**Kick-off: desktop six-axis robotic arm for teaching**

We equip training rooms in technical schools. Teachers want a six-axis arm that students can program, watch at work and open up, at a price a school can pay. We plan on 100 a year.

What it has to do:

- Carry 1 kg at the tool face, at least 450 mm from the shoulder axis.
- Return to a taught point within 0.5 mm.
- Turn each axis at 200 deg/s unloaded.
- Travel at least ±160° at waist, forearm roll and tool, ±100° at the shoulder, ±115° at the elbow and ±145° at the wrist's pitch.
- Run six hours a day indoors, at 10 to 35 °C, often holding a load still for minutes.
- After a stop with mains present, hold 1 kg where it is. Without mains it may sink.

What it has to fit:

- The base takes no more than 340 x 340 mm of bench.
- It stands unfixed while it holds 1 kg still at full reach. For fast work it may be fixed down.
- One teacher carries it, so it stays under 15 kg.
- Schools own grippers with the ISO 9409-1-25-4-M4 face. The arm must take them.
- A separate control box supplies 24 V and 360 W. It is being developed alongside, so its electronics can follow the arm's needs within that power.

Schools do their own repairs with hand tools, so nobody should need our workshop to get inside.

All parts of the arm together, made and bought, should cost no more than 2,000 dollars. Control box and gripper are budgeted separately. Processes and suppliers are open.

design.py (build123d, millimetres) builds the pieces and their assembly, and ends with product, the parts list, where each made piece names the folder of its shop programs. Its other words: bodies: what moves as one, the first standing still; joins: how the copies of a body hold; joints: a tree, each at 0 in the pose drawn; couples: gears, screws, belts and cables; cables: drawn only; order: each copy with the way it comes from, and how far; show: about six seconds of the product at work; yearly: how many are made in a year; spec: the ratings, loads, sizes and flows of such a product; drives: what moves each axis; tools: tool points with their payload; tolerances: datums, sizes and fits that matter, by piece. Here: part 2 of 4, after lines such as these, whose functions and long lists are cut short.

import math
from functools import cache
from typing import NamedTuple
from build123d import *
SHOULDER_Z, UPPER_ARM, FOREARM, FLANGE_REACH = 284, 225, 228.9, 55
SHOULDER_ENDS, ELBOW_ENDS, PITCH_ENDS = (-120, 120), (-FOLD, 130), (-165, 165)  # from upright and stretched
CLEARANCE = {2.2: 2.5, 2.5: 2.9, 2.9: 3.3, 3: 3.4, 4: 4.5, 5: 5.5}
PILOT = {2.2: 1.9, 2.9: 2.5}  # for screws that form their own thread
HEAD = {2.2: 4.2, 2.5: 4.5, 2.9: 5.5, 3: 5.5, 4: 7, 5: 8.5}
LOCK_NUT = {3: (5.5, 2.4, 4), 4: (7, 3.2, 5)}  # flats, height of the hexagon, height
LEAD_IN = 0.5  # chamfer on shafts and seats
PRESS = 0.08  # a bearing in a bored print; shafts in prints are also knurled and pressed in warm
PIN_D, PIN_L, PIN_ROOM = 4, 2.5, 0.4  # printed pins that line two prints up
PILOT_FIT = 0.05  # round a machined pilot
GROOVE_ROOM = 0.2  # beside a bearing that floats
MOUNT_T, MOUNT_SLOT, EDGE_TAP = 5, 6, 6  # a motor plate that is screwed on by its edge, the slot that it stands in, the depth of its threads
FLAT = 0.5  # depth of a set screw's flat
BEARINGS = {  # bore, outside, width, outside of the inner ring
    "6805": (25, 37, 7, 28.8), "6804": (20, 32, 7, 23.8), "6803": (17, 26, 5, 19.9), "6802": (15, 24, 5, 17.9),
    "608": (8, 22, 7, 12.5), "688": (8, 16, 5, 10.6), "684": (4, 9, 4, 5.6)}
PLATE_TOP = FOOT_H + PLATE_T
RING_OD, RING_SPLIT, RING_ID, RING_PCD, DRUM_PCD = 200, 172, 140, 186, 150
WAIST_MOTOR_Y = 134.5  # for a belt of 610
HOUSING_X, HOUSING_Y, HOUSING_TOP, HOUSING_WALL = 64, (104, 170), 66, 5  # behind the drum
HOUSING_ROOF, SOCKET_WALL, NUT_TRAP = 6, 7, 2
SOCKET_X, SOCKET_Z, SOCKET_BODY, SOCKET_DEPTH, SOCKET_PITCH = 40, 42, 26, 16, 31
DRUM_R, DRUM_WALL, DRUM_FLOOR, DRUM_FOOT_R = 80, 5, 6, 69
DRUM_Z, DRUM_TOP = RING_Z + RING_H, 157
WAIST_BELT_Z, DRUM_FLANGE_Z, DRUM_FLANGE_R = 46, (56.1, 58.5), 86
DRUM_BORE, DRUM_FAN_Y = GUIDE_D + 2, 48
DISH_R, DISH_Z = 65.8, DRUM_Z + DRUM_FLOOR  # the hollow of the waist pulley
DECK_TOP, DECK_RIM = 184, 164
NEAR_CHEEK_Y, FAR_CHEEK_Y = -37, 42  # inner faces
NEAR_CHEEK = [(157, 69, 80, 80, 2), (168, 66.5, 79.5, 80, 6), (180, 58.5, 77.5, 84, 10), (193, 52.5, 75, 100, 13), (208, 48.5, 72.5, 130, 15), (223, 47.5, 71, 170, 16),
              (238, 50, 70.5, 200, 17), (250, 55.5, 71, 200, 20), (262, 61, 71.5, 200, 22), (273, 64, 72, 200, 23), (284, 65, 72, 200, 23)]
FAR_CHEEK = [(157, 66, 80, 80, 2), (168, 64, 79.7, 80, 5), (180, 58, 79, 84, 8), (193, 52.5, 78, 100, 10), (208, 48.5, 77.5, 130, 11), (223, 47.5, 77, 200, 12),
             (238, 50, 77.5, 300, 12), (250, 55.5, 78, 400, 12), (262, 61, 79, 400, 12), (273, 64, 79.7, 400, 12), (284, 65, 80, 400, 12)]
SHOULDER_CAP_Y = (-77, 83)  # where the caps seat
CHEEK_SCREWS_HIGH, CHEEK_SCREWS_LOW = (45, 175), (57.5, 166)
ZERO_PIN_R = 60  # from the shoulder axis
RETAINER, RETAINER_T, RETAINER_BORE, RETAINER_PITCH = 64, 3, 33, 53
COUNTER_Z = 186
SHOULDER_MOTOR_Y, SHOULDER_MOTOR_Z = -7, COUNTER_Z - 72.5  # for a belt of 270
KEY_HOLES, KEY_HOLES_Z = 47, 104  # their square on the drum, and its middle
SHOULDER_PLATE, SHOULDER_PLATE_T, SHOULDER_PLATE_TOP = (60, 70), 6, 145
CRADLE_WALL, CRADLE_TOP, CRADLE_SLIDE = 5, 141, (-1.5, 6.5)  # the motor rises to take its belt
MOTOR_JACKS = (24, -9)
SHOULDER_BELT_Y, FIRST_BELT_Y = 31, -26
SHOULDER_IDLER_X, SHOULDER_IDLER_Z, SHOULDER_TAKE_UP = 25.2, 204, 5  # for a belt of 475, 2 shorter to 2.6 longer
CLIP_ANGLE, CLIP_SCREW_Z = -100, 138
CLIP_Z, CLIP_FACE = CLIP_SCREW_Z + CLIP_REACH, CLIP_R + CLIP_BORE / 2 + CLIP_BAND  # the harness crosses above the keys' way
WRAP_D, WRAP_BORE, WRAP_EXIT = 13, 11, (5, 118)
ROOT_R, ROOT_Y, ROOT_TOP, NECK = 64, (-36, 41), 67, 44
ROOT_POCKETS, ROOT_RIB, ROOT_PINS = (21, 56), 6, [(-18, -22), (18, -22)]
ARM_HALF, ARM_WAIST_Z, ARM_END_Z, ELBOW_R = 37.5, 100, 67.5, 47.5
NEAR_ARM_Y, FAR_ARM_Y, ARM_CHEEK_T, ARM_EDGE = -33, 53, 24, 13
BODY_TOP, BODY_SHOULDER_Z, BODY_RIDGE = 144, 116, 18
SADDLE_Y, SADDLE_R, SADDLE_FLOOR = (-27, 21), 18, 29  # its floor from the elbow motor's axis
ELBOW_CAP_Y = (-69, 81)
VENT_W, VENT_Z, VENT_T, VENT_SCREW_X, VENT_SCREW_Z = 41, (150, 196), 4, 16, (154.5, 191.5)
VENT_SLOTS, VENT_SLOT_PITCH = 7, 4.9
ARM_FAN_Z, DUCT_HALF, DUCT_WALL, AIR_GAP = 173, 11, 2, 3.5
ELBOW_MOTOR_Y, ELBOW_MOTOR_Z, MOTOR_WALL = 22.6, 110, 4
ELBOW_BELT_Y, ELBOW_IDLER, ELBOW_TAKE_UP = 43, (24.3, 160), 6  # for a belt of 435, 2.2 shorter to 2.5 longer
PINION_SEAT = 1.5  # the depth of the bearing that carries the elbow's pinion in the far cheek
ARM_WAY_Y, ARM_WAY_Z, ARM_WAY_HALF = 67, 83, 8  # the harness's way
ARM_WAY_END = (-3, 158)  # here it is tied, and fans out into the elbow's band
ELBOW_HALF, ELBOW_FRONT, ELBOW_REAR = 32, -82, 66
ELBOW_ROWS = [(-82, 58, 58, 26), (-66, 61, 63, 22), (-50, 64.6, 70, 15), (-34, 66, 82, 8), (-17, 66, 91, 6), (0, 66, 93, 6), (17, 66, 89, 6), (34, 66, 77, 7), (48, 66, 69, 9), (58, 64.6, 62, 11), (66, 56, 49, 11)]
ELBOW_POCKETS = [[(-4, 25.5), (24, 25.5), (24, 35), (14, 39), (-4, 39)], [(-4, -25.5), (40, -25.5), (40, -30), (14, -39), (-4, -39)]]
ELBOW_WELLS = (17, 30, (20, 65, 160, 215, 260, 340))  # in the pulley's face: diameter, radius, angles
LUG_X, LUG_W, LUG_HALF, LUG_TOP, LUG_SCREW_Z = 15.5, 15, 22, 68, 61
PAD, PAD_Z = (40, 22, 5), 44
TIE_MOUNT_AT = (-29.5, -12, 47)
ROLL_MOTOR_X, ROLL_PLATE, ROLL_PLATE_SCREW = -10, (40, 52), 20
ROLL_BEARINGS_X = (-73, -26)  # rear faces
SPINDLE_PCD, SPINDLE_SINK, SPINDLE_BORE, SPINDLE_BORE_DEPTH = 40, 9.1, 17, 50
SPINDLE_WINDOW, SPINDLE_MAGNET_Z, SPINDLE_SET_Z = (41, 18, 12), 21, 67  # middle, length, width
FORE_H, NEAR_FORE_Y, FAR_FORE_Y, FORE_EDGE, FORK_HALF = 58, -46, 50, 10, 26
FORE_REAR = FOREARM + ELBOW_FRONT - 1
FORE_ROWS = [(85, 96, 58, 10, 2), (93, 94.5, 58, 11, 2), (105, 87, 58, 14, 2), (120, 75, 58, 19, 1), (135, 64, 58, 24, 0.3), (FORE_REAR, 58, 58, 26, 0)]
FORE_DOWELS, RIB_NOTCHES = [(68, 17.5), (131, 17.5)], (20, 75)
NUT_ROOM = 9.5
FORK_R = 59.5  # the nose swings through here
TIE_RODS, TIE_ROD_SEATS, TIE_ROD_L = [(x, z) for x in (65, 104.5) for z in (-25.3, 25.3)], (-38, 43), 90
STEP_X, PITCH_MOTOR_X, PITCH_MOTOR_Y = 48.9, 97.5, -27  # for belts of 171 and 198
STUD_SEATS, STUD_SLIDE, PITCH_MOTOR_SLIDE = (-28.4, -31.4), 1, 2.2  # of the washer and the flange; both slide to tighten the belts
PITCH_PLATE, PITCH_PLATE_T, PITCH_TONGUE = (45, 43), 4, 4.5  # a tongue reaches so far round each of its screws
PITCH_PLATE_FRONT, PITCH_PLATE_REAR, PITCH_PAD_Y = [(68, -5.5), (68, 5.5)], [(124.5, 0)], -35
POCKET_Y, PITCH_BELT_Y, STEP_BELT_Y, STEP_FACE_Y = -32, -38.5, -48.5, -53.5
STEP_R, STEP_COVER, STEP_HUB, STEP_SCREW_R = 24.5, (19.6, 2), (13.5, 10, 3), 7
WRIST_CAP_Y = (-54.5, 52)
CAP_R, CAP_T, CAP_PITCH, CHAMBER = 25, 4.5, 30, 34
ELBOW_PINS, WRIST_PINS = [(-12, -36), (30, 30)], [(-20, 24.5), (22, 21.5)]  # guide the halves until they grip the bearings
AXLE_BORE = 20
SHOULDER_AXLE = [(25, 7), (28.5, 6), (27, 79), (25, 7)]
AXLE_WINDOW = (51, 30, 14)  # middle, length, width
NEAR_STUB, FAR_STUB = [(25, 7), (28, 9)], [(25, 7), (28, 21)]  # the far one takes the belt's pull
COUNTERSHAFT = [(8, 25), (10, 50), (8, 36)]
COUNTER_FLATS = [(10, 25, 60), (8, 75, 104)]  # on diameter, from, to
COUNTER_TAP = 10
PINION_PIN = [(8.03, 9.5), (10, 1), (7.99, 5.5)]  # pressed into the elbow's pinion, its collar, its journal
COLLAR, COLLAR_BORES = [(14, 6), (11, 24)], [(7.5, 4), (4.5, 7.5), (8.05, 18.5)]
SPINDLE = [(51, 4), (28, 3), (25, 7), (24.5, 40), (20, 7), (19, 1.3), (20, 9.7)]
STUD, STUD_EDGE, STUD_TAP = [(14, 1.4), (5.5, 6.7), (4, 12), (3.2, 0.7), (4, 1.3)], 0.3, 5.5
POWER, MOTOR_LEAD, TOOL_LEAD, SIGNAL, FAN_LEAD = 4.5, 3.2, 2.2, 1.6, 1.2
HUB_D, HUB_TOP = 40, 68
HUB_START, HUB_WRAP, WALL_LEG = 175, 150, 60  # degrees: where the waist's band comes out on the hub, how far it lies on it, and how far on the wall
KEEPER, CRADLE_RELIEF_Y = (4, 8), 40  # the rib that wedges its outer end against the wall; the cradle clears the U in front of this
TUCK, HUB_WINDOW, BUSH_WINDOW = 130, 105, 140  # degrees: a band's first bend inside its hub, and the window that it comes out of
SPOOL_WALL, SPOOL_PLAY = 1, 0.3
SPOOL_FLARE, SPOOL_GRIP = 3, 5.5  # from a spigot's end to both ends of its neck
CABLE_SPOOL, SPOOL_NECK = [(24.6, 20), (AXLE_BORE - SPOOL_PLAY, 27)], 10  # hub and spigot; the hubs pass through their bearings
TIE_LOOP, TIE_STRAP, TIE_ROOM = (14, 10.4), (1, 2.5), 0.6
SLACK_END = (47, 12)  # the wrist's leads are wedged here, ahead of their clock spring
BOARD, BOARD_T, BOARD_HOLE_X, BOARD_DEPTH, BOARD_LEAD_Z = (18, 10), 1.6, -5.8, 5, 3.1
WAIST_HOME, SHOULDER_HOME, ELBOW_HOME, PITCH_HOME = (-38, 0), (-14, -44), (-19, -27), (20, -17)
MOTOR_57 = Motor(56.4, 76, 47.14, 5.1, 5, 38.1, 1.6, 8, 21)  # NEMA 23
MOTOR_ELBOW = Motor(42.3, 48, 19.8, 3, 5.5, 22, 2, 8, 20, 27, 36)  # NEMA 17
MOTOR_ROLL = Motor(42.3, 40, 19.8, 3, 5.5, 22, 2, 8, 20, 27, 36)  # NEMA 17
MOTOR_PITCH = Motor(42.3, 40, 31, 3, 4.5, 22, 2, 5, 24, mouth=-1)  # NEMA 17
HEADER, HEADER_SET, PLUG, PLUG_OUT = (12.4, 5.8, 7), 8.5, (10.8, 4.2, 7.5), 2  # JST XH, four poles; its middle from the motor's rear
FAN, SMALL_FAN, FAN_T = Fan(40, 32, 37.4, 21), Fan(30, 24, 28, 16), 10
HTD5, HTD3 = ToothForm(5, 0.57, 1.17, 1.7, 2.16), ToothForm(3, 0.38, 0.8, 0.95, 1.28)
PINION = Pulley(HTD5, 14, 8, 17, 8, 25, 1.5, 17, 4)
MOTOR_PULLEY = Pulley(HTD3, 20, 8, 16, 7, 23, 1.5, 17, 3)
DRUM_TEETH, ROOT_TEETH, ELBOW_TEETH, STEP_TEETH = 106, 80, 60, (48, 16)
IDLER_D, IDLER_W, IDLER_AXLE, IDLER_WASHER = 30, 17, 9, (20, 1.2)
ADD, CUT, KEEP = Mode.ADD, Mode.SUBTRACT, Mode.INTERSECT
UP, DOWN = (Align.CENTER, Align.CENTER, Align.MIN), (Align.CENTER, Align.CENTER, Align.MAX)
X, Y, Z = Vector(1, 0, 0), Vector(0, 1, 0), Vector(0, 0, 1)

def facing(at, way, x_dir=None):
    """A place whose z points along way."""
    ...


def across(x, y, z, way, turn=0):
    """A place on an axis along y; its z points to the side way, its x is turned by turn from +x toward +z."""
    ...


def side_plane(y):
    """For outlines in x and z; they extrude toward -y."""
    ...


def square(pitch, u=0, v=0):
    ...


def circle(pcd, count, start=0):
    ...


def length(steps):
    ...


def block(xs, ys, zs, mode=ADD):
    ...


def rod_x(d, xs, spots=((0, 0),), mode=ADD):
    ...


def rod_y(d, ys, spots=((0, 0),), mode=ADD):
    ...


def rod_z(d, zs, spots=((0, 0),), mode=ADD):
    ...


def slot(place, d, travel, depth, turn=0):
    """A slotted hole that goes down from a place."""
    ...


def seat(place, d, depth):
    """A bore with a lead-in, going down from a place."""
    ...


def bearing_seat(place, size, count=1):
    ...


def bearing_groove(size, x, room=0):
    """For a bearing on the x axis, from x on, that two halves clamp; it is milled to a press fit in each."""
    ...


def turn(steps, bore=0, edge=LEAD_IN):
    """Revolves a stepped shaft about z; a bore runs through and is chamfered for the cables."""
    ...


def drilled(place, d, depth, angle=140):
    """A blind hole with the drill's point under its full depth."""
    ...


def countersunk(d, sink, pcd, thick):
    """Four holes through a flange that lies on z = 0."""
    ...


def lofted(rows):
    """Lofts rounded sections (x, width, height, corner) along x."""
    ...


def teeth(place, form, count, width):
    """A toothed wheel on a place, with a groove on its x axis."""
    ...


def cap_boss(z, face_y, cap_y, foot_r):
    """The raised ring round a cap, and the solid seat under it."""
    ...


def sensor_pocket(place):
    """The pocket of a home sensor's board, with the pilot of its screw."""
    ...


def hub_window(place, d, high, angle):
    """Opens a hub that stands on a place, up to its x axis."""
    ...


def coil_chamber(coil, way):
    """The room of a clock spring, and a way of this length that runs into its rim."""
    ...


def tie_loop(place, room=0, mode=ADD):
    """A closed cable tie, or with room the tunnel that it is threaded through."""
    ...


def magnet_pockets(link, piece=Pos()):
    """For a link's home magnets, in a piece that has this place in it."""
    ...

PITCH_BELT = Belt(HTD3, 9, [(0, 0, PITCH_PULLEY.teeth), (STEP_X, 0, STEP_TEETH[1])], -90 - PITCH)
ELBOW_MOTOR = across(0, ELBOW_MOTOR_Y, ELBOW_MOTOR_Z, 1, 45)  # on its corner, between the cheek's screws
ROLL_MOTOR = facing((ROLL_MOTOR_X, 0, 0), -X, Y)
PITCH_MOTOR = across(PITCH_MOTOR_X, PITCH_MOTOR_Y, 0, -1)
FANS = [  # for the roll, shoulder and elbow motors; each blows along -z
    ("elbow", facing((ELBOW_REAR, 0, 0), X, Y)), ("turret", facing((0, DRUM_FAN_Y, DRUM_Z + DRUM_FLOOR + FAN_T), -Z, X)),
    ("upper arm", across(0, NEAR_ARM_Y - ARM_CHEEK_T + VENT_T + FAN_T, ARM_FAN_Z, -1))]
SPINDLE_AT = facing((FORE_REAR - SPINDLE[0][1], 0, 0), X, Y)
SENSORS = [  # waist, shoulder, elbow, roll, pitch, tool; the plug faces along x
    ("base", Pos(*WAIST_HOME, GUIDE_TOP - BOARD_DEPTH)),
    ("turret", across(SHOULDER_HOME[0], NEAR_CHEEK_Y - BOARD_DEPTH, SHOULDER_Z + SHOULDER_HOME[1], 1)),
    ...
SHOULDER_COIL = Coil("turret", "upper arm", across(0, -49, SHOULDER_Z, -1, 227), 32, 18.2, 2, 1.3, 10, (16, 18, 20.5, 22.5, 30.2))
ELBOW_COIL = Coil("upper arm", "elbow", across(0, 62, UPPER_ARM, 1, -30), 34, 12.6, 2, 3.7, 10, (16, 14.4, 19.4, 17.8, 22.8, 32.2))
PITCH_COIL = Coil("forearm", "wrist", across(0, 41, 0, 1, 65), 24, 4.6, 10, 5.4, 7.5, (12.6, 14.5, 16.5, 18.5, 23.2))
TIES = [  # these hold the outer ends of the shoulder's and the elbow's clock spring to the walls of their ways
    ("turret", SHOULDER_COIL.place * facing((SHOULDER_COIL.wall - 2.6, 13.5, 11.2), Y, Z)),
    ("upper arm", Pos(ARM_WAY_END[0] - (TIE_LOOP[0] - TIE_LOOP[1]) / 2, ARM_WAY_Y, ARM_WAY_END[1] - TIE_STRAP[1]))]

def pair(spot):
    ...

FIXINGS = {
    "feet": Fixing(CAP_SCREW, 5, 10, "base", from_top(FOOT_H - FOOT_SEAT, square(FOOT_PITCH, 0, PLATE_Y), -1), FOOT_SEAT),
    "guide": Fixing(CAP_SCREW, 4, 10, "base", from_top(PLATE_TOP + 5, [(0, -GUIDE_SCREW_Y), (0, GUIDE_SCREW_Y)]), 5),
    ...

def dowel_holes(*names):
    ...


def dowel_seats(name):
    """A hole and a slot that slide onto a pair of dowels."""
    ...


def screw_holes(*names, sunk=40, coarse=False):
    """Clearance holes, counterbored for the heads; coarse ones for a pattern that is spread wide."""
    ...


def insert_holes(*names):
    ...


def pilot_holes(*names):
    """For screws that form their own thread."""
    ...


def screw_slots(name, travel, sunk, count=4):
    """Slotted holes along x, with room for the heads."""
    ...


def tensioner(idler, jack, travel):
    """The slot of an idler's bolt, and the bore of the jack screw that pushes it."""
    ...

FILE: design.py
def make_drive_housing():
    """Carries the waist motor and both sockets, and slides in its slots to tighten the belt."""
    front, rear = HOUSING_Y
    with BuildPart() as housing:
        with BuildSketch(Plane.XY.offset(PLATE_TOP)):
            with Locations((0, (front + rear) / 2)):
                RectangleRounded(2 * HOUSING_X, rear - front, 3)
        extrude(amount=HOUSING_TOP - PLATE_TOP)
        with BuildSketch(Plane.XY.offset(PLATE_TOP)):
            with Locations((0, (front + rear) / 2)):
                RectangleRounded(2 * HOUSING_X + 25, rear - front - 4, 4)
        extrude(amount=FIXINGS["housing"].grip)
        inner, roof = HOUSING_X - HOUSING_WALL + 1, HOUSING_TOP - HOUSING_ROOF
        block((-inner, inner), (front + HOUSING_WALL, rear - SOCKET_WALL), (PLATE_TOP, roof), CUT)
        block((-38, 38), (front, front + HOUSING_WALL), (PLATE_TOP, roof), CUT)  # the belt's mouth
        rod_z(MOTOR_57.pilot + 0.3, (roof, HOUSING_TOP), [(0, WAIST_MOTOR_Y)], CUT)
        rod_z(14, (roof, HOUSING_TOP), [(-MOTOR_57.side / 2 - 7.5, WAIST_MOTOR_Y)], CUT)  # the motor's lead and its plug
        rod_y(SOCKET_BODY + 0.4, (rear - SOCKET_WALL, rear), pair((SOCKET_X, SOCKET_Z)), CUT)
        screw_holes("waist motor", sunk=0)
        with BuildSketch(Plane.XY.offset(roof)):  # these keep the motor's nuts from turning
            with Locations(*square(MOTOR_57.holes, 0, WAIST_MOTOR_Y)):
                RegularPolygon(LOCK_NUT[4][0] / 2 + 0.15, 6, major_radius=False)
        extrude(amount=NUT_TRAP, mode=CUT)
        pilot_holes("sockets")
        for place in FIXINGS["housing"].places:
            slot(place, CLEARANCE[4], 6, FIXINGS["housing"].grip, 90)
    return housing.part


# ================================================================ turret
def make_waist_pulley():
    """Three dowels centre it in the turntable's bore, and its lip centres the drum. The fan on its floor draws air from under the turntable, and the harness's U rolls beside it."""
    low, top = DRUM_FLANGE_Z
    lip, pocket = DRUM_FOOT_R - PIN_ROOM / 2, FAN.side + 0.6
    with BuildPart() as pulley:
        teeth(Pos(0, 0, DRUM_Z + 1), HTD5, DRUM_TEETH, low - DRUM_Z - 1)
        rod_z(RING_SPLIT - 2, (DRUM_Z, DRUM_Z + 1))
        with BuildSketch(Plane.XZ):
            Polygon((0, low), (DRUM_FLANGE_R - 2.2, low), (DRUM_FLANGE_R, top - 0.3), (DRUM_FLANGE_R, top), (lip, top), (lip, top + 2), (lip - 1, top + 3), (0, top + 3), align=None)
        revolve(axis=Axis.Z)
        with BuildSketch(Plane.XY.offset(DISH_Z)):
            Circle(DISH_R)
            with Locations((0, DRUM_FAN_Y)):
                RectangleRounded(pocket, pocket, 3)
        extrude(amount=top + 3 - DISH_Z, mode=CUT)
        block((-pocket / 2, pocket / 2), (DRUM_FAN_Y, DRUM_R), (top, top + 3), CUT)  # the lip is open behind the fan
        with BuildSketch(Plane.XY.offset(DISH_Z)):  # the band's taped end is wedged behind this rib
            with PolarLocations(DISH_R - POWER, 1, HUB_START + HUB_WRAP - WALL_LEG):
                RectangleRounded(*KEEPER, 1.5, align=(Align.MAX, Align.CENTER))
        extrude(amount=HUB_TOP - DISH_Z)
        rod_z(DRUM_BORE, (DRUM_Z, DISH_Z), mode=CUT)
        rod_z(FAN.bore, (DRUM_Z, DISH_Z), [(0, DRUM_FAN_Y)], CUT)
        pilot_holes("drum fan")
        screw_holes("drum", sunk=0)
        dowel_holes("waist")
        magnet_pockets("turret")
    return pulley.part


def make_drum():
    """The shoulder motor's plate is clamped in a cradle inside; the motor itself stands clear of the plastic."""
    inside, foot, face = DRUM_R - DRUM_WALL, DRUM_FLANGE_Z[1], SHOULDER_MOTOR_Y - SHOULDER_PLATE_T
    half, (down, up) = SHOULDER_PLATE[0] / 2 + 1, CRADLE_SLIDE
    with BuildPart() as cradle:
        block((-half - CRADLE_WALL, half + CRADLE_WALL), (face - CRADLE_WALL, DRUM_R), (foot, CRADLE_TOP))
        rod_z(2 * inside + 2, (foot, CRADLE_TOP), mode=KEEP)
        block((-half, half), (face, DRUM_R), (foot, CRADLE_TOP), CUT)
        with BuildSketch(Plane.XY.offset(foot)):  # room for the pulley's lip
            Circle(DRUM_FOOT_R)
            Circle(DRUM_FOOT_R - 4, mode=CUT)
        extrude(amount=3.5, mode=CUT)
        block((-DRUM_R, DRUM_R), (-DRUM_R, CRADLE_RELIEF_Y), (foot, HUB_TOP + 1), CUT)  # the harness's U rolls under here
        with BuildSketch(side_plane(face)):  # a slot for the motor's pulley
            with Locations((0, SHOULDER_MOTOR_Z + 20)):
                SlotCenterToCenter(46, MOTOR_PULLEY.flange_d + 2, rotation=90)
        extrude(amount=CRADLE_WALL, mode=CUT)
        block((-18.5, 18.5), (face - CRADLE_WALL, face - CRADLE_WALL + 1.5), (SHOULDER_MOTOR_Z - 15, CRADLE_TOP), CUT)  # beside the belt
        for place in FIXINGS["motor plate"].places:
            slot(Pos(0, 0, (down + up) / 2) * place, CLEARANCE[4], up - down, CRADLE_WALL, 90)
    with BuildPart() as drum:
        rod_z(2 * DRUM_R, (foot, DRUM_TOP))
        rod_z(2 * inside, (DRUM_TOP - 30, DRUM_TOP), mode=CUT)
        rod_z(14, (DRUM_TOP - 30, DRUM_TOP), [(p.position.X, p.position.Y) for p in FIXINGS["deck"].places])
        with BuildSketch(Plane.XZ):  # a thick foot for the inserts, and a slope under the bosses
            Polygon((0, foot), (DRUM_FOOT_R, foot), (DRUM_FOOT_R, foot + 10), (inside, foot + 14), (inside, DRUM_TOP - 28), (inside - 14, DRUM_TOP - 12), (0, DRUM_TOP - 12), align=None)
        revolve(axis=Axis.Z, mode=CUT)
        add(cradle.part)
        block((1 - half, half - 1), (0, SHOULDER_MOTOR_Y + MOTOR_57.length + 1.5), (KEY_HOLES_Z - 24, DRUM_TOP), CUT)  # room at the motor's rear corners
        with BuildSketch(Plane.XZ.rotated((0, 0, CLIP_ANGLE))):  # the pad of the harness clip
            Polygon((CLIP_FACE, CLIP_Z + 2), (CLIP_FACE, CLIP_SCREW_Z - 7), (inside + 1, CLIP_SCREW_Z - 16), (inside + 1, CLIP_Z + 2), align=None)
        extrude(amount=6, both=True)
        insert_holes("drum", "deck")
        screw_holes("clip", sunk=8)
        rod_y(8, (-DRUM_R, -inside + 10), square(KEY_HOLES, 0, KEY_HOLES_Z), CUT)  # a key reaches the motor plate's screws through these
        with Locations(*[Rot(0, 0, angle) * Pos(DRUM_R, 0, foot) for angle in range(45, 360, 90)]):  # a blade lifts the drum off its lip here
            Box(6, 8, 1.25, align=UP, mode=CUT)
        rod_x(WRAP_D + 0.4, (inside - 3, DRUM_R), [WRAP_EXIT], CUT)
    return drum.part


def make_shoulder_motor_plate():
    """Carries the motor and spreads its heat."""
    with BuildPart() as plate:
        with BuildSketch():
            with Locations((0, SHOULDER_PLATE_TOP - SHOULDER_MOTOR_Z)):
                RectangleRounded(*SHOULDER_PLATE, 2, align=(Align.CENTER, Align.MAX))
            Circle(MOTOR_57.pilot / 2 + 0.15, mode=CUT)
            for x, y, thread in shoulder_plate_taps():
                with Locations((x, y)):
                    Circle(thread / 2, mode=CUT)
        extrude(amount=SHOULDER_PLATE_T)
    return plate.part


def shoulder_plate_taps():
    return [(p.position.X, p.position.Z - SHOULDER_MOTOR_Z, FIXINGS[n].d) for n in ("shoulder motor", "motor plate") for p in FIXINGS[n].places]


def make_deck():
    """Closes the drum between the cheeks and ties them to it."""
    with BuildPart() as deck:
        with BuildSketch(Plane.XZ):
            with BuildLine():
                Polyline((42, DECK_TOP), (0, DECK_TOP), (0, DRUM_TOP), (DRUM_R, DRUM_TOP), (DRUM_R, DECK_RIM))
                TangentArc((42, DECK_TOP), (DRUM_R, DECK_RIM), tangent=(1, 0))
            make_face()
        revolve(axis=Axis.Z)
        with BuildSketch(Plane.XY.offset(DRUM_TOP)):  # two lugs centre it in the drum
            Circle(DRUM_R - DRUM_WALL - 0.2)
            Rectangle(2 * DRUM_R, 22, mode=KEEP)
            Rectangle(126, 22, mode=CUT)
        extrude(amount=-4)
        block((-DRUM_R, DRUM_R), (NEAR_CHEEK_Y, FAR_CHEEK_Y), (0, SHOULDER_Z), KEEP)
        rod_y(PINION.flange_d + 9, (NEAR_CHEEK_Y, FAR_CHEEK_Y), [(0, COUNTER_Z)], CUT)  # trough of the countershaft; the belt passes the pinion's flange in it
        block((-10, 10), (-6, 18), (DRUM_TOP, DECK_TOP), CUT)
        for way in (-1, 1):
            block((way * 42, way * 52), (-6, 18), (DRUM_TOP, DECK_TOP), CUT)  # the motor's warm air leaves here
            for y in (0, 33):
                block((way * 64, way * 66.5), (y - 3.5, y + 3.5), (DECK_RIM + 5, DECK_TOP), CUT)
        rod_z(CLEARANCE[4], (DRUM_TOP, DECK_TOP), pair(MOTOR_JACKS), CUT)
        block((-33, 33), (NEAR_CHEEK_Y, FIRST_BELT_Y + 12), (DRUM_TOP, DECK_TOP), CUT)  # well of its large pulley
        screw_holes("deck")
        insert_holes("near cheek high", "near cheek low", "far cheek high", "far cheek low", "motor jacks")
        dowel_holes("near cheek", "far cheek")
    return deck.part


def cheek_section(z, half, face, crown, corner, inner):
    way = math.copysign(1, inner)
    with BuildSketch(Plane.XY.offset(z), mode=Mode.PRIVATE) as section:
        with BuildLine():
            edge = way * (face - crown + math.sqrt(crown ** 2 - half ** 2))
            Polyline((-half, edge), (-half, inner), (half, inner), (half, edge))
            ThreePointArc((half, edge), (0, way * face), (-half, edge))
        make_face()
        fillet([v for v in section.vertices() if abs(v.Y - edge) < 0.01], corner)
    return section.sketch.face()


def shoulder_cheek(rows, inner, cap_y, name, cap):
    """What both cheeks share: the body, the bearings' seats and the screw holes."""
    way = math.copysign(1, inner)
    sections = [cheek_section(*row, inner) for row in rows]
    loft(sections)
    with BuildSketch(Plane.XY.offset(SHOULDER_Z), mode=Mode.PRIVATE) as half:
        add(sections[-1].moved(Pos(0, 0, -SHOULDER_Z)))
        Rectangle(100, 200, align=(Align.MIN, Align.CENTER), mode=KEEP)
    revolve(half.sketch, Axis((0, 0, SHOULDER_Z), -Y), 180)
    cap_boss(SHOULDER_Z, way * (rows[-1][2] - 3), cap_y, 31)
    with BuildSketch(side_plane(inner), mode=Mode.PRIVATE) as pointer:  # a pointed boss round the zeroing pin's hole
        with Locations((0, SHOULDER_Z + ZERO_PIN_R)):
            Polygon((-10, -5), (10, -5), (0, 4.5), align=None)
    extrude(pointer.sketch, amount=-way * (rows[-1][2] - abs(inner) - 12))
    rod_y(CHAMBER - 1, (inner, cap_y), [(0, SHOULDER_Z)], CUT)
    with BuildSketch(across(0, inner, SHOULDER_Z, way), mode=Mode.PRIVATE) as recess:
        RectangleRounded(RETAINER + 0.6, RETAINER + 0.6, 6)
    extrude(recess.sketch, amount=RETAINER_T, mode=CUT)
    bearing_seat(across(0, inner + way * RETAINER_T, SHOULDER_Z, -way), "6805")
    bearing_seat(across(0, inner, COUNTER_Z, -way), "608")
    rod_y(18, (inner, inner + way * 9), [(0, COUNTER_Z)], CUT)
    screw_holes(f"{name} cheek high", f"{name} cheek low", f"{name} retainer")
    dowel_seats(f"{name} cheek")
    insert_holes(cap)
    rod_y(4.5, (inner, way * DRUM_R), [(0, SHOULDER_Z + ZERO_PIN_R)], CUT)  # a pin through here sets the shoulder's zero
    corner_slot = CHEEK_SCREWS_LOW[0] - 3.5
    for xs, floor in (((-3.5, 3.5), DRUM_R - 7), ((-DRUM_R, -corner_slot), abs(inner) + 7), ((corner_slot, DRUM_R), abs(inner) + 7)):  # three slots at its foot
        block(xs, (way * floor, way * DRUM_R), (171.5, 173.5), CUT)


def make_near_shoulder_cheek():
    with BuildPart() as cheek:
        shoulder_cheek(NEAR_CHEEK, NEAR_CHEEK_Y, SHOULDER_CAP_Y[0], "near", "cap 1")
        rod_y(COLLAR[0][0] + 1.5, (NEAR_CHEEK_Y, -DRUM_R), [(0, COUNTER_Z)], CUT)
        rod_y(5, (NEAR_CHEEK_Y, -DRUM_R), pair((26, 231)), CUT)
        with BuildSketch(side_plane(-53)):  # the harness comes in here
            with Locations((0, 242)):
                Trapezoid(23, 18, 82)
            fillet(vertices(), 2)
        extrude(amount=30, mode=CUT)
        block((-8, 8), (-67.2, -53), (242, SHOULDER_Z), CUT)  # and rises to its clock spring
        coil_chamber(SHOULDER_COIL, 28)
        tie_loop(TIES[0][1], TIE_ROOM, CUT)
        sensor_pocket(SENSORS[1][1])
        block((-6, 7), (-54, NEAR_CHEEK_Y), (236, 244), CUT)  # the sensor's lead
    return cheek.part


def make_far_shoulder_cheek():
    with BuildPart() as cheek:
        shoulder_cheek(FAR_CHEEK, FAR_CHEEK_Y, SHOULDER_CAP_Y[1], "far", "cap 2")
        screw_holes("shoulder idlers")
        tensioner("shoulder idlers", "shoulder jack", SHOULDER_TAKE_UP)
        block((-45, -37), (FAR_CHEEK_Y, FAR_CHEEK_Y + 3), (SHOULDER_IDLER_Z - 4.5, SHOULDER_IDLER_Z + 4.5), CUT)
    return cheek.part


def make_bearing_retainer():
    with BuildPart() as retainer:
        with BuildSketch():
            RectangleRounded(RETAINER, RETAINER, 6)
            Circle(RETAINER_BORE / 2, mode=CUT)
            with Locations(*square(RETAINER_PITCH)):
                Circle(3 / 2, mode=CUT)  # M3
        extrude(amount=RETAINER_T)
    return retainer.part


def make_cap():
    with BuildPart() as cap:
        Cylinder(CAP_R, CAP_T, align=UP)
        fillet(cap.edges().group_by(Axis.Z)[-1], 1)
        with Locations(*[(u, v, CAP_T) for u, v in square(CAP_PITCH)]):
            CounterBoreHole(CLEARANCE[2.5] / 2, HEAD[2.5] / 2 + 0.25, CAP_T - 2)
    return cap.part


def make_countershaft():
    with BuildPart() as shaft:
        turn(COUNTERSHAFT)
        for d, start, end in COUNTER_FLATS:
            block((d / 2 - FLAT, d), (-d, d), (start, end), CUT)
        rod_z(4, (0, COUNTER_TAP), mode=CUT)  # M4
        drilled(facing((0, 0, 0), -Z), 3.3, COUNTER_TAP + 3)
    return shaft.part


def make_countershaft_collar():
    """Draws the countershaft's shoulder against the near bearing."""
    with BuildPart() as collar:
        turn(COLLAR)
        z = 0
        for d, depth in COLLAR_BORES:
            rod_z(d, (z, z + depth), mode=CUT)
            z += depth
    return collar.part


def make_shoulder_axle():
    """Knurled beside its collar. The harness runs in at its end and out through its window, whose edges are tumbled round."""
    middle, long, wide = AXLE_WINDOW
    with BuildPart() as axle:
        turn(SHOULDER_AXLE, AXLE_BORE)
        slot(facing((AXLE_BORE, 0, middle), X, Z), wide, long - wide, AXLE_BORE)
    return axle.part

# ================================================================ upper arm
def make_arm_root():
    """The shoulder's large pulley."""
    near, far = ROOT_Y
    rim = SHOULDER_BELT_Y - 9
    tangent = math.atan2(ROOT_TOP, NECK) - math.acos(ROOT_R / math.hypot(ROOT_TOP, NECK))
    x, z = ROOT_R * math.cos(tangent), ROOT_R * math.sin(tangent)
    with BuildPart() as root:
        with BuildSketch(side_plane(rim)):
            with BuildLine():
                Polyline((-x, z), (-NECK, ROOT_TOP), (NECK, ROOT_TOP), (x, z))
                ThreePointArc((x, z), (0, -ROOT_R), (-x, z))
            make_face()
        extrude(amount=rim - near)
        chamfer([e for e in root.edges().group_by(Axis.Y)[0] if e.center().Z < ROOT_TOP - 1], 1)
        teeth(across(0, rim, 0, 1), HTD5, ROOT_TEETH, far - 1.5 - rim)
        rod_y(2 * ROOT_R + 1, (far - 1.5, far))
        seat(across(0, near + 2, 0, -1), SHOULDER_AXLE[2][0] - PRESS, far - near)
        seat(across(0, near, 0, -1), SHOULDER_AXLE[1][0] + 0.3, 2)
        block((-ARM_WAY_HALF, ARM_WAY_HALF), (-11, 19), (0, ROOT_TOP), CUT)  # the harness
        rod_y(4.5, (near, near + 10), [(0, ZERO_PIN_R)], CUT)  # for the zeroing pin
        insert_holes("arm body")
        seat(Pos(*ROOT_PINS[0], ROOT_TOP), PIN_D + PIN_ROOM, PIN_L + 0.5)
        slot(Pos(*ROOT_PINS[1], ROOT_TOP), PIN_D + PIN_ROOM, 1, PIN_L + 0.5)
        with BuildSketch(side_plane(far)):  # pockets between hub, rim and ribs
            Circle(ROOT_POCKETS[1])
            Circle(ROOT_POCKETS[0], mode=CUT)
            with PolarLocations(ROOT_R / 2, 4, 45):
                Rectangle(ROOT_R, ROOT_RIB, mode=CUT)
            Rectangle(2 * ARM_WAY_HALF + 2 * ROOT_RIB, ROOT_R, align=(Align.CENTER, Align.MIN), mode=CUT)
        extrude(amount=far - near - ROOT_RIB - 1, mode=CUT)
        magnet_pockets("upper arm")
    return root.part


@cache
def arm_outline():
    """The side of an arm cheek: a disc at the elbow that tapers to a rounded end."""
    slope = math.asin((ELBOW_R - ARM_HALF) / (UPPER_ARM - ARM_WAIST_Z))
    c, s = math.cos(slope), math.sin(slope)
    with BuildSketch() as outline:
        with BuildLine():
            top = ThreePointArc((ELBOW_R * c, UPPER_ARM - ELBOW_R * s), (0, UPPER_ARM + ELBOW_R), (-ELBOW_R * c, UPPER_ARM - ELBOW_R * s))
            left = Line(top @ 1, (-ARM_HALF * c, ARM_WAIST_Z - ARM_HALF * s))
            Polyline(left @ 1, (-ARM_HALF + 2.8, ARM_END_Z), (ARM_HALF - 2.8, ARM_END_Z), top @ 0)
        make_face()
        fillet(outline.vertices().group_by(Axis.Y)[0], 29)
    return outline.sketch


def make_arm_body():
    """Joins the root to both cheeks and holds the elbow motor."""
    motor = [(0, ELBOW_MOTOR_Z)]
    wall = ELBOW_MOTOR_Y + MOTOR_WALL
    with BuildPart() as body:
        with BuildSketch(side_plane(ROOT_Y[1])):
            with BuildLine():
                flank = ThreePointArc((NECK, ROOT_TOP), (ARM_HALF + 1, 86), (ARM_HALF + 1, BODY_SHOULDER_Z))
                crown = TangentArc(flank @ 1, (BODY_RIDGE, BODY_TOP), tangent=flank % 1)
                Line(crown @ 1, (0, BODY_TOP))
                Line(flank @ 0, (0, ROOT_TOP))
                mirror(about=Plane.YZ)
            make_face()
        extrude(amount=ROOT_Y[1] - NEAR_ARM_Y)
        with BuildSketch(side_plane(FAR_ARM_Y)):  # the belt's case
            add(arm_outline())
            with Locations((0, ROOT_TOP)):
                Rectangle(2 * NECK, BODY_TOP - 4 - ROOT_TOP, align=(Align.CENTER, Align.MIN), mode=KEEP)
        extrude(amount=FAR_ARM_Y + NEAR_ARM_Y)
        rod_z(PIN_D, (ROOT_TOP - PIN_L, ROOT_TOP), ROOT_PINS)
        for way in (-1, 1):  # the saddle between the cheeks
            with BuildSketch(Plane((0, sum(SADDLE_Y) / 2, ELBOW_MOTOR_Z), (way, 0, 1), (-way, 0, 1))):
                with Locations((SADDLE_FLOOR, 0)):
                    RectangleRounded(3 * SADDLE_R, SADDLE_Y[1] - SADDLE_Y[0], SADDLE_R, align=(Align.MIN, Align.CENTER))
            extrude(amount=ARM_HALF, both=True, mode=CUT)
        block((-13, 13), (-16, 10), (ELBOW_MOTOR_Z, BODY_TOP), CUT)  # the motor's air leaves here
        idler = (Rot(0, -SHOULDER_ENDS[1], 0) * Pos(SHOULDER_IDLER_X + SHOULDER_TAKE_UP / 2, 0, SHOULDER_IDLER_Z - SHOULDER_Z)).position
        rod_y(IDLER_D + 3, (SHOULDER_BELT_Y - 9, ROOT_Y[1]), pair((idler.X, idler.Z)), CUT)  # the shoulder's idlers at the ends of its range
        motor_pocket(ELBOW_MOTOR * Pos(0, 0, 1 - MOTOR_ELBOW.head), MOTOR_ELBOW)
        air_hood(NEAR_ARM_Y, ELBOW_MOTOR_Y + 1 - MOTOR_ELBOW.head)
        rod_y(MOTOR_ELBOW.side + 2 * AIR_GAP - 0.3, (ELBOW_MOTOR_Y - MOTOR_ELBOW.head, ELBOW_MOTOR_Y - 6), motor, CUT)  # air and leads pass round the gearbox
        rod_y(MOTOR_ELBOW.head_d + 1, (NEAR_ARM_Y, ELBOW_MOTOR_Y), motor, CUT)
        rod_y(MOTOR_ELBOW.pilot + PILOT_FIT, (ELBOW_MOTOR_Y, wall), motor, CUT)
        with BuildSketch(side_plane(FAR_ARM_Y)):  # the belt's way
            with Locations(*motor):
                Circle(17.5)
            Polygon((-17.5, ELBOW_MOTOR_Z), (17.5, ELBOW_MOTOR_Z), (26, BODY_TOP), (-26, BODY_TOP), align=None)
        extrude(amount=FAR_ARM_Y - wall, mode=CUT)
        block((-ARM_WAY_HALF, ARM_WAY_HALF), (-6, 19), (ROOT_TOP, ARM_WAY_Z), CUT)  # the harness
        block((-ARM_WAY_HALF, ARM_WAY_HALF), (NEAR_ARM_Y, FAR_ARM_Y), (ARM_WAY_Z - 9, ARM_WAY_Z + 7), CUT)
        block((-12, 12), (4, 16), (ARM_WAY_Z - 3, ARM_WAY_Z + 9), CUT)
        screw_holes("arm body", sunk=70)
        screw_holes("elbow motor", sunk=0)
        insert_holes("near arm", "far arm")
        dowel_holes("near arm", "far arm")
    return body.part


def motor_pocket(place, motor, depth=None):
    """Room for a motor's body behind a place."""
    with BuildSketch(place, mode=Mode.PRIVATE) as outline:
        Rectangle(motor.side + 1, motor.side + 1)
        chamfer(outline.vertices(), 3.5)
    extrude(outline.sketch, amount=-(depth or motor.length + 2), mode=CUT)


def air_hood(near, far):
    """Room over the elbow motor's upper flats for its air, its lead and the fan's."""
    side = MOTOR_ELBOW.side + 2 * AIR_GAP
    with BuildSketch(side_plane(far), mode=Mode.PRIVATE) as outline:
        with Locations((0, ELBOW_MOTOR_Z)):
            RectangleRounded(side, side, 8, rotation=45)
            Rectangle(2 * side, side, align=(Align.CENTER, Align.MIN), mode=KEEP)
    extrude(outline.sketch, amount=far - near, mode=CUT)


def arm_cheek(inner, cap_y, name, cap):
    """What both arm cheeks share: the plate, the bearing's seat and the screw holes."""
    way = math.copysign(1, inner)
    with BuildPart(mode=Mode.PRIVATE) as plate:
        with BuildSketch(side_plane(inner)):
            add(arm_outline())
        extrude(amount=-way * ARM_CHEEK_T)
        fillet(plate.edges().group_by(Axis.Y)[-1 if way > 0 else 0], ARM_EDGE)
    add(plate.part)
    cap_boss(UPPER_ARM, inner + way * ARM_CHEEK_T, cap_y, 32)
    rod_y(CHAMBER - 1, (inner, cap_y), [(0, UPPER_ARM)], CUT)
    bearing_seat(across(0, inner, UPPER_ARM, -way), "6805")
    screw_holes(f"{name} arm")
    dowel_seats(f"{name} arm")
    insert_holes(cap)


@cache
def vent_outline(gap=0):
    with BuildSketch() as outline:
        with Locations((0, sum(VENT_Z) / 2)):
            RectangleRounded(VENT_W + 2 * gap, VENT_Z[1] - VENT_Z[0] + 2 * gap, 2)
        with Locations((0, UPPER_ARM)):
            Circle(32.5 - gap, mode=CUT)
    return outline.sketch


def make_near_arm_cheek():
    """The vent cover shuts a fan in, which blows down a closed duct and along the elbow motor."""
    face, fan, back = NEAR_ARM_Y - ARM_CHEEK_T, FANS[2][1], NEAR_ARM_Y - DUCT_WALL
    with BuildPart() as cheek:
        arm_cheek(NEAR_ARM_Y, ELBOW_CAP_Y[0], "near", "cap 3")
        motor_pocket(ELBOW_MOTOR * Pos(0, 0, -MOTOR_ELBOW.head), MOTOR_ELBOW, MOTOR_ELBOW.length + 1)
        air_hood(face + 9, NEAR_ARM_Y)
        with Locations(ELBOW_MOTOR * MOTOR_ELBOW.socket * Pos(0, 0, -HEADER[2] - 0.6)):  # the motor's socket and plug
            Box(HEADER[0] + 1, HEADER[1] + 0.6, ARM_CHEEK_T, align=UP, mode=CUT)
        with BuildSketch(side_plane(face + VENT_T)):
            add(vent_outline(0.3))
        extrude(amount=VENT_T, mode=CUT)
        with Locations(fan):
            Box(SMALL_FAN.side + 0.4, SMALL_FAN.side + 0.4, FAN_T, align=UP, mode=CUT)
            Cylinder(SMALL_FAN.bore / 2, back - fan.position.Y, align=DOWN, mode=CUT)
        block((-DUCT_HALF, DUCT_HALF), (fan.position.Y, back), (ELBOW_MOTOR_Z, ARM_FAN_Z), CUT)
        block((-DUCT_HALF, DUCT_HALF), (face + 8, back), (ELBOW_MOTOR_Z, ARM_FAN_Z - SMALL_FAN.side / 2 - DUCT_WALL), CUT)
        pilot_holes("vent")
    return cheek.part


def make_far_arm_cheek():
    """A bridge over the harness's way carries the outer bearing of the elbow's pinion. The elbow's clock spring lies behind the large bearing."""
    way, tunnel, bridge = (-ARM_WAY_HALF, ARM_WAY_HALF), (ARM_WAY_Y - 6, ARM_WAY_Y + 6), PINION.flange_d / 2 + 1.5
    with BuildPart() as cheek:
        arm_cheek(FAR_ARM_Y, ELBOW_CAP_Y[1], "far", "cap 4")
        block(way, tunnel, (ARM_WAY_Z, ARM_WAY_END[1]), CUT)  # the harness
        for zs in ((ARM_WAY_Z - 7, ELBOW_MOTOR_Z - bridge), (ELBOW_MOTOR_Z + bridge, UPPER_ARM - ELBOW_COIL.wall - 4)):
            block(way, (FAR_ARM_Y, tunnel[1]), zs, CUT)
        coil_chamber(ELBOW_COIL, 52)
        tie_loop(TIES[1][1], TIE_ROOM, CUT)
        block(way, (FAR_ARM_Y, FAR_ARM_Y + BOARD_DEPTH), (ARM_WAY_END[1], UPPER_ARM - 24), CUT)  # the sensor's lead
        rod_y(2 * bridge - 1, (FAR_ARM_Y, FAR_ARM_Y + PINION_SEAT), [(0, ELBOW_MOTOR_Z)], CUT)
        block(way, (FAR_ARM_Y, FAR_ARM_Y + PINION_SEAT), (ELBOW_MOTOR_Z - bridge, ELBOW_MOTOR_Z + bridge), CUT)
        bearing_seat(across(0, FAR_ARM_Y + PINION_SEAT, ELBOW_MOTOR_Z, -1), "688")
        rod_y(13, (FAR_ARM_Y, ARM_WAY_Y), [(0, ELBOW_MOTOR_Z)], CUT)
        sensor_pocket(SENSORS[2][1])
        block((-11, 0), (FAR_ARM_Y, FAR_ARM_Y + BOARD_DEPTH), (UPPER_ARM + ELBOW_HOME[1] - 3, UPPER_ARM + ELBOW_HOME[1] + 3), CUT)
        tensioner("elbow idler", "elbow jack", ELBOW_TAKE_UP)
    return cheek.part


def make_pinion_pin():
    """Its journal is a light push fit in the 688 bearing, so the far cheek goes on by hand."""
    with BuildPart() as pin:
        turn(PINION_PIN)
    return pin.part


def make_vent_cover():
    with BuildPart() as cover:
        with BuildSketch(side_plane(NEAR_ARM_Y - ARM_CHEEK_T + VENT_T)):
            add(vent_outline())
            with Locations((0, 170.5)):
                with GridLocations(VENT_SLOT_PITCH, 1, VENT_SLOTS - 2, 1):
                    SlotOverall(35, 2, rotation=90, mode=CUT)
            with Locations(*pair((VENT_SLOT_PITCH * (VENT_SLOTS - 1) / 2, 172.5))):
                SlotOverall(26, 2, rotation=90, mode=CUT)
        extrude(amount=VENT_T)
        screw_holes("vent")
    return cover.part


def spool(steps, window, neck, slit):
    """The hub of a clock spring, whose cone seats in a shaft's mouth on z = 0, and a spigot. The leads are laid in through a slit, and taped to a tight fit in the spigot's neck."""
    (hub, high), (spigot, long) = steps
    inside, bore, grip = hub / 2 - 2 * SPOOL_WALL, spigot / 2 - SPOOL_WALL, SPOOL_GRIP - long
    mouth = (spigot + SPOOL_PLAY) / 2 + LEAD_IN
    with BuildSketch(Plane.XZ, mode=Mode.PRIVATE) as half:
        Polygon((neck / 2, SPOOL_FLARE - long), (neck / 2 + SPOOL_WALL, -long), (spigot / 2 - LEAD_IN, -long), (spigot / 2, LEAD_IN - long), (spigot / 2, spigot / 2 - mouth), (hub / 2, hub / 2 - mouth), (hub / 2, high - LEAD_IN),
                (hub / 2 - LEAD_IN, high), (inside, high), (inside, SPOOL_WALL + inside - bore), (bore, SPOOL_WALL), (bore, grip + bore - neck / 2), (neck / 2, grip), align=None)
    revolve(half.sketch, Axis.Z)
    hub_window(Pos(), hub, high, window)
    with Locations(Rot(0, 0, -window / 2)):
        Box(hub, slit, long, align=(Align.MIN, Align.CENTER, Align.MAX), mode=CUT)


def make_cable_spool():
    """In the shoulder axle and the far elbow stub."""
    with BuildPart() as hub:
        spool(CABLE_SPOOL, HUB_WINDOW, SPOOL_NECK, MOTOR_LEAD)
    return hub.part


def make_near_elbow_stub():
    """Knurled where it sits in the print."""
    with BuildPart() as stub:
        turn(NEAR_STUB, AXLE_BORE)
    return stub.part


def make_far_elbow_stub():
    """Knurled where it sits in the print."""
    with BuildPart() as stub:
        turn(FAR_STUB, AXLE_BORE)
    return stub.part


# ================================================================ elbow
def split(way, spots=()):
    """Keeps one half of a housing. Two pins on the near half guide it into a hole and a slot of the far one."""
    block((-200, 200), (0, way * 100), (-100, 100), KEEP)
    if spots and way < 0:
        rod_y(PIN_D, (0, PIN_L), spots)
    elif spots:
        (x, z), (u, v) = spots
        seat(across(x, 0, z, -1), PIN_D + PIN_ROOM, PIN_L + 0.5)
        slot(across(u, 0, v, -1, math.degrees(math.atan2(v - z, u - x))), PIN_D + PIN_ROOM, 1, PIN_L + 0.5)


def mount_slot(x, plate, way):
    """For a motor plate in front of x. Its floor on the side way is milled, and the plate's edge is screwed to it."""
    slot(across(x - MOUNT_T / 2, -way * (plate[0] / 2 + 0.5), 0, -way, 90), MOUNT_SLOT, plate[1] - 2, plate[0] + 0.5)


@cache
def elbow_housing():
    """Both halves as one: it holds the roll motor and clamps the spindle's bearings, of which the rear one floats."""
    front, rear = ROLL_BEARINGS_X
    room, body = MOTOR_ROLL.side / 2 + 0.5, ROLL_MOTOR_X + MOTOR_ROLL.head - 1
    with BuildPart() as housing:
        lofted(ELBOW_ROWS)
        block((ELBOW_FRONT, ELBOW_REAR), (-ELBOW_HALF, ELBOW_HALF), (-100, 100), KEEP)
        with BuildSketch(side_plane(LUG_HALF)):  # two lugs with a slot between them for a tool's lead
            with BuildLine():
                outer = LUG_X + LUG_W / 2
                top = Polyline((0, 30), (outer + 12, 30), (outer + 12, 36))
                TangentArc((outer, 56), top @ 1, tangent=(0, -1))
                Polyline((outer, 56), (outer, LUG_TOP), (outer - LUG_W, LUG_TOP), (outer - LUG_W, PAD_Z + 5), (0, PAD_Z + 5), (0, 30))
            make_face()
            fillet(vertices().group_by(Axis.Y)[-1].sort_by(Axis.X)[-1], 5)
            fillet(vertices().group_by(Axis.Y)[-1].sort_by(Axis.X)[0], 1.5)
            mirror(about=Plane.YZ)
        extrude(amount=2 * LUG_HALF)
        block((-PAD[2] - 0.6, PAD[2] + 0.6), (-PAD[0] / 2 - 0.2, PAD[0] / 2 + 0.2), (PAD_Z, LUG_TOP), CUT)
        block((TIE_MOUNT_AT[0] - 6, -20), (-LUG_HALF + 4, -6), (30, TIE_MOUNT_AT[2]))
        block((TIE_MOUNT_AT[0] - 6, TIE_MOUNT_AT[0] + 5.3), (-LUG_HALF + 4, -6), (TIE_MOUNT_AT[2], LUG_TOP), CUT)
        # inside
        block((rear + 2, body), (-ROLL_PLATE[0] / 2 + 0.5, room + 5), (-room, room), CUT)  # the near stub stops on this wall
        block((body, ELBOW_REAR - 6), (-room - 3, room + 6), (-room, room), CUT)
        mount_slot(ROLL_MOTOR_X, ROLL_PLATE, -1)
        for corners in ELBOW_POCKETS:
            with BuildSketch(side_plane(room + 3)):
                Polygon(*corners, align=None)
            extrude(amount=2 * (room + 3), dir=-Y, mode=CUT)
        rod_x(FAN.bore, (ELBOW_REAR - 6, ELBOW_REAR), mode=CUT)
        rod_x(BEARINGS["6805"][1] - 4, (ELBOW_FRONT, front + 15), mode=CUT)
        bearing_groove("6805", front - BEARINGS["6805"][2])
        rod_x(44, (front + 14, rear - 9), mode=CUT)  # the cables' loop rolls round the spindle here
        rod_x(BEARINGS["6804"][1] - 3, (rear - 9, rear + 2), mode=CUT)
        bearing_groove("6804", rear - BEARINGS["6804"][2], GROOVE_ROOM)
        rod_z(4, (-100, 0), [(ELBOW_FRONT - 1 - SPINDLE[0][1] + SPINDLE_SET_Z, 0)], CUT)  # a key reaches the spindle's set screw through here
        pilot_holes("fan")
    return housing.part


def make_near_elbow_half():
    with BuildPart() as half:
        add(elbow_housing())
        split(-1, ELBOW_PINS)
        seat(across(0, -ELBOW_HALF, 0, -1), NEAR_STUB[1][0] - PRESS, NEAR_STUB[1][1] - 1)
        rod_y(AXLE_BORE, (-ELBOW_HALF, 0), mode=CUT)
        block((-71, -55), (-ELBOW_HALF, 0), (-7, 7), CUT)  # the fan's air leaves here
        block((-79.5, -77), (-ELBOW_HALF, -24), (-6, 6), CUT)
        block((55, ELBOW_REAR - 6), (-ELBOW_HALF, 0), (-4, 9), CUT)  # the fan's leads come out here
        with BuildSketch(side_plane(-26)):  # and lie in this groove, clear of the arm's cheek
            Polygon((56, 1), (56, -4), (ELBOW_REAR, -14), (ELBOW_REAR, -5), (ELBOW_REAR - 6, 1), align=None)
        extrude(amount=ELBOW_HALF, mode=CUT)
        screw_holes("roll plate")
        screw_holes("elbow halves", coarse=True)
    return half.part


def make_far_elbow_half():
    """Its toothed rim is the elbow's large pulley."""
    front, start, face, stub = ROLL_BEARINGS_X[0], ELBOW_HALF - 5, FAR_ARM_Y - 1, FAR_STUB[1][1] - 1
    with BuildPart() as half:
        add(elbow_housing())
        split(1, ELBOW_PINS)
        teeth(across(0, start, 0, 1), HTD5, ELBOW_TEETH, face - 1 - start)
        rod_y(2 * ELBOW_R + 1, (face - 1, face))
        seat(across(0, face, 0, 1), FAR_STUB[1][0] - PRESS, stub)
        rod_y(AXLE_BORE, (20, face), mode=CUT)
        d, radius, angles = ELBOW_WELLS
        rod_y(d, (ELBOW_HALF, face), [circle(2 * radius, 1, angle)[0] for angle in angles], CUT)
        slot(across(0, 20, 0, -1), AXLE_BORE - 2, 22, 18)  # the harness fans out here
        block((front + 14, -20), (17, 26.6), (-10, 14), CUT)  # the wrist's cables and the fan's air pass the rear bearing here
        sensor_pocket(SENSORS[3][1])
        block((-69, -40), (0, 19), (6, 17.5), CUT)  # the sensor's lead
        insert_holes("elbow halves")
        magnet_pockets("elbow")
    return half.part


def make_cable_pad():
    """Two of these grip a tool's lead between the lugs."""
    with BuildPart() as pad:
        with BuildSketch():
            RectangleRounded(*PAD[:2], 2)
        extrude(amount=PAD[2])
    return pad.part


def motor_mount(outline, motor, name, place):
    """A plate on a motor's face. The screws of a fixing go into its milled edge, and are tightened when the shaft has found its place."""
    with BuildSketch(mode=Mode.PRIVATE) as plate:
        RectangleRounded(*outline, 3)
        Circle((motor.pilot + PILOT_FIT) / 2, mode=CUT)
        with Locations(*square(motor.holes)):
            Circle(CLEARANCE[motor.hole_d] / 2, mode=CUT)
    extrude(plate.sketch, amount=MOUNT_T)
    for mouth in edge_taps(name, place):
        with Locations(mouth):
            Cylinder(3 / 2, EDGE_TAP, align=DOWN, mode=CUT)  # M3
        drilled(mouth, 2.5, EDGE_TAP + 1.5)


def edge_taps(name, place):
    return [place.inverse() * screw * Pos(0, 0, -FIXINGS[name].grip) for screw in FIXINGS[name].places]


def make_roll_motor_plate():
    with BuildPart() as plate:
        motor_mount(ROLL_PLATE, MOTOR_ROLL, "roll plate", ROLL_MOTOR)
    return plate.part


def make_roll_spindle():
    """Carries the forearm."""
    middle, long, wide = SPINDLE_WINDOW
    with BuildPart() as spindle:
        turn(SPINDLE)
        rod_z(MOTOR_ROLL.shaft_d, (0, length(SPINDLE)), mode=CUT)
        seat(facing((0, 0, 0), -Z), SPINDLE_BORE, SPINDLE_BORE_DEPTH)
        slot(facing((SPINDLE_BORE, 0, middle), X, Z), wide, long - wide, SPINDLE_BORE)
        countersunk(4, SPINDLE_SINK, SPINDLE_PCD, SPINDLE[0][1])
        rod_x(4, (0, SPINDLE_BORE), [(0, SPINDLE_SET_Z)], CUT)  # M4
        magnet_pockets("forearm", SPINDLE_AT)
    return spindle.part


# ================================================================ forearm
def pitch_plate_taps():
    return [(x - PITCH_MOTOR_X, z) for x, z in PITCH_PLATE_FRONT + PITCH_PLATE_REAR]


@cache
def pitch_plate_outline(gap=0):
    (front, half), _, (rear, _) = [(x, abs(z)) for x, z in pitch_plate_taps()]
    with BuildSketch() as outline:
        RectangleRounded(PITCH_PLATE[0] + 2 * gap, PITCH_PLATE[1] + 2 * gap, 4)
        for reach, wide, side in ((-front, half, Align.MAX), (rear, 0, Align.MIN)):
            RectangleRounded(reach + PITCH_TONGUE + gap, 2 * (wide + PITCH_TONGUE + gap), 3, align=(side, Align.CENTER))
    return outline.sketch


def make_pitch_motor_plate():
    """The motor slides in its slots to tighten the first belt, and gives it heat; it is the dark floor of the forearm's pocket."""
    with BuildPart() as plate:
        with BuildSketch():
            add(pitch_plate_outline())
            SlotCenterToCenter(PITCH_MOTOR_SLIDE, MOTOR_PITCH.pilot + 0.3, mode=CUT)
            with Locations(*square(MOTOR_PITCH.holes)):
                SlotCenterToCenter(PITCH_MOTOR_SLIDE, CLEARANCE[3], mode=CUT)
            with Locations(*pitch_plate_taps()):
                Circle(3 / 2, mode=CUT)  # M3
        extrude(amount=PITCH_PLATE_T)
    return plate.part


@cache
def forearm_body():
    """Both halves as one: a fork that narrows to the roll spindle."""
    start = FORE_ROWS[0][0]
    with BuildPart() as forearm:
        with BuildSketch(side_plane(FAR_FORE_Y)):
            Circle(FORE_H / 2)
            Rectangle(start, FORE_H, align=(Align.MIN, Align.CENTER))
        extrude(amount=FAR_FORE_Y - NEAR_FORE_Y)
        sides = forearm.edges().group_by(Axis.Y)
        fillet([e for e in sides[0] + sides[-1] if e.center().X < start - 1], FORE_EDGE)
        lofted(FORE_ROWS)
        rod_y(2 * CAP_R, WRIST_CAP_Y)
        rod_y(7, TIE_ROD_SEATS, TIE_RODS[2:])
        rod_y(2 * FORK_R, (-FORK_HALF, FORK_HALF), mode=CUT)
        with BuildSketch(PITCH_MOTOR * Pos(0, 0, PITCH_PLATE_T)):  # the motor and its plate; air comes in through the fork's web
            add(pitch_plate_outline(0.3))
        extrude(amount=-PITCH_PLATE_T - MOTOR_PITCH.length - 7, mode=CUT)
        block((FORK_R - 2, PITCH_MOTOR_X), (-FORK_HALF + 4, FORK_HALF), (-9, 9), CUT)
        block((PITCH_MOTOR_X, FORE_REAR), (-8.5, 8.5), (-8.5, 8.5), CUT)  # the cables
        seat(facing((FORE_REAR, 0, 0), X), SPINDLE[0][0] + 0.2, SPINDLE[0][1])
        insert_holes("spindle")
        rod_y(CLEARANCE[3], TIE_ROD_SEATS, TIE_RODS, CUT)
        for ys in zip(TIE_ROD_SEATS, WRIST_CAP_Y):
            rod_y(NUT_ROOM, ys, TIE_RODS, CUT)
    return forearm.part


def make_near_forearm_half():
    """Carries both pitch belts in a pocket of its face."""
    cap = WRIST_CAP_Y[0]
    with BuildPart() as half:
        add(forearm_body())
        split(-1)
        with BuildSketch(side_plane(-FORK_HALF)):  # a rib along the lower edge
            Polygon((8, -26), (14, -32.5), (86, -32.5), (92, -26), align=None)
            with Locations(*[(x, -FORE_H / 2) for x in RIB_NOTCHES]):
                Rectangle(4, 4, align=(Align.CENTER, Align.MAX), mode=CUT)
        extrude(amount=6.5)
        rod_y(CLEARANCE[3], (NEAR_FORE_Y, 0), TIE_RODS, CUT)
        with BuildSketch(side_plane(PITCH_PAD_Y)) as pocket:
            with Locations((STEP_X, 0)):
                Circle(STEP_R + 1)
            with Locations((PITCH_MOTOR_X, 0)):
                Circle(12.5)
            steps = [(STEP_X, 22.5), (74, 19.5), (88, 19.5), (88, 12), (PITCH_MOTOR_X, 12)]
            Polygon(*[(x, -z) for x, z in steps], *steps[::-1], align=None)
        extrude(amount=PITCH_PAD_Y - cap, mode=CUT)
        for xs, floor in (((0, 62), POCKET_Y), ((76, FORE_REAR), PITCH_MOTOR_Y)):  # deeper at the pinion, and open to the motor's plate
            with BuildSketch(side_plane(PITCH_PAD_Y)):
                add(pocket.sketch_local)
                with Locations((xs[0], 0)):
                    Rectangle(xs[1] - xs[0], FORE_H, align=(Align.MIN, Align.CENTER), mode=KEEP)
            extrude(amount=PITCH_PAD_Y - floor, mode=CUT)
        x = TIE_RODS[0][0]
        block((x - NUT_ROOM / 2, x + NUT_ROOM / 2), (TIE_ROD_SEATS[0], cap), (-FORE_H, FORE_H), CUT)
        rod_y(CHAMBER + 1.4, (POCKET_Y, cap), mode=CUT)
        block((0, STEP_X), (POCKET_Y, PITCH_BELT_Y - 5.5), (-17, 17), CUT)  # the second belt's tunnel
        block((0, STEP_X), (POCKET_Y, cap), (-9, 9), CUT)  # it goes in through here with its pulley
        block((-8, 8), (NEAR_FORE_Y + 1, cap + 3), (-CAP_R, 0), CUT)  # a key reaches the pulley's set screw through here
        rod_y(13, (-FORK_HALF, POCKET_Y), mode=CUT)
        bearing_seat(across(0, -FORK_HALF, 0, 1), "688")
        slot(across(STEP_X, STUD_SEATS[1], 0, 1), STUD[0][0] + 0.4, STUD_SLIDE, 3)
        screw_slots("pulley stud", STUD_SLIDE, 3)
        screw_slots("pitch motor", PITCH_MOTOR_SLIDE, 20)
        screw_holes("pitch plate front", "pitch plate rear", sunk=8)
        dowel_holes("forearm")
        insert_holes("cap 5")
    return half.part


def make_far_forearm_half():
    """Leads the wrist's cables to their clock spring on the pitch axis."""
    floor, (slack_x, slack_z) = PITCH_COIL.place.position.Y, SLACK_END
    with BuildPart() as half:
        add(forearm_body())
        split(1)
        rod_y(CHAMBER + 1.4, (floor, WRIST_CAP_Y[1]), mode=CUT)
        rod_y(21, (FORK_HALF, floor), mode=CUT)
        bearing_seat(across(0, FORK_HALF, 0, -1), "6802")
        with BuildSketch(Plane.XY.offset(-6)):  # the cables' way
            Polygon((140, 0), (140, 8), (124, 21), (84, 41), (30, 41), (30, FORK_HALF), (66, FORK_HALF), (100, 0), align=None)
        extrude(amount=12, mode=CUT)
        coil_chamber(PITCH_COIL, 26)
        with Locations(PITCH_COIL.place * Pos(PITCH_COIL.wall, 0, 0)):  # the cables climb to it here
            Box(6, 32, 9, align=(Align.MAX, Align.MIN, Align.MAX), mode=CUT)
        block((37, 61), (FORK_HALF, 38), (0, FORE_H), CUT)  # their slack stands out here
        for way, wide in ((-1, 10), (1, 4)):  # its taped end is wedged between two ribs
            block((slack_x + way * TOOL_LEAD / 2, slack_x + way * wide), (30, 38), (slack_z, slack_z + 6))
        block((61, 68), (FORK_HALF, 38), (0, 12), CUT)
        for z in (-15, -10, 10, 15):  # the motor's air leaves here
            slot(across(PITCH_MOTOR_X, FAR_FORE_Y, z, 1), 2.5, 28, FAR_FORE_Y - 19)
        dowel_seats("forearm")
        sensor_pocket(SENSORS[4][1])
        block((PITCH_HOME[0] + 8, 56), (FORK_HALF, FORK_HALF + BOARD_DEPTH), (PITCH_HOME[1] - 3, 0), CUT)  # the sensor's lead
        insert_holes("cap 6")
    return half.part

def make_step_pulley():
    """The large pulley of the first pitch belt and the pinion of the second; its face lies on z = 0."""
    large, small = STEP_TEETH
    with BuildPart() as pulley:
        rod_z(2 * STEP_R, (0, 1.5))
        teeth(Pos(0, 0, 1.5), HTD3, large, 7)
        rod_z(2 * STEP_R - 2.5, (8.5, 9.5))
        teeth(Pos(0, 0, 9.5), HTD3, small, PITCH_BELT.width + 1.5)
        rod_z(STEP_COVER[0] + 0.4, (0, STEP_COVER[1]), mode=CUT)
        bearing_seat(facing((0, 0, STEP_COVER[1]), -Z), "684", 3)
        rod_z(STUD[1][0] + 1, (0, 20), mode=CUT)
        rod_z(PILOT[2.2], (STEP_COVER[1], 7.5), pair((STEP_SCREW_R, 0)), CUT)
    return pulley.part
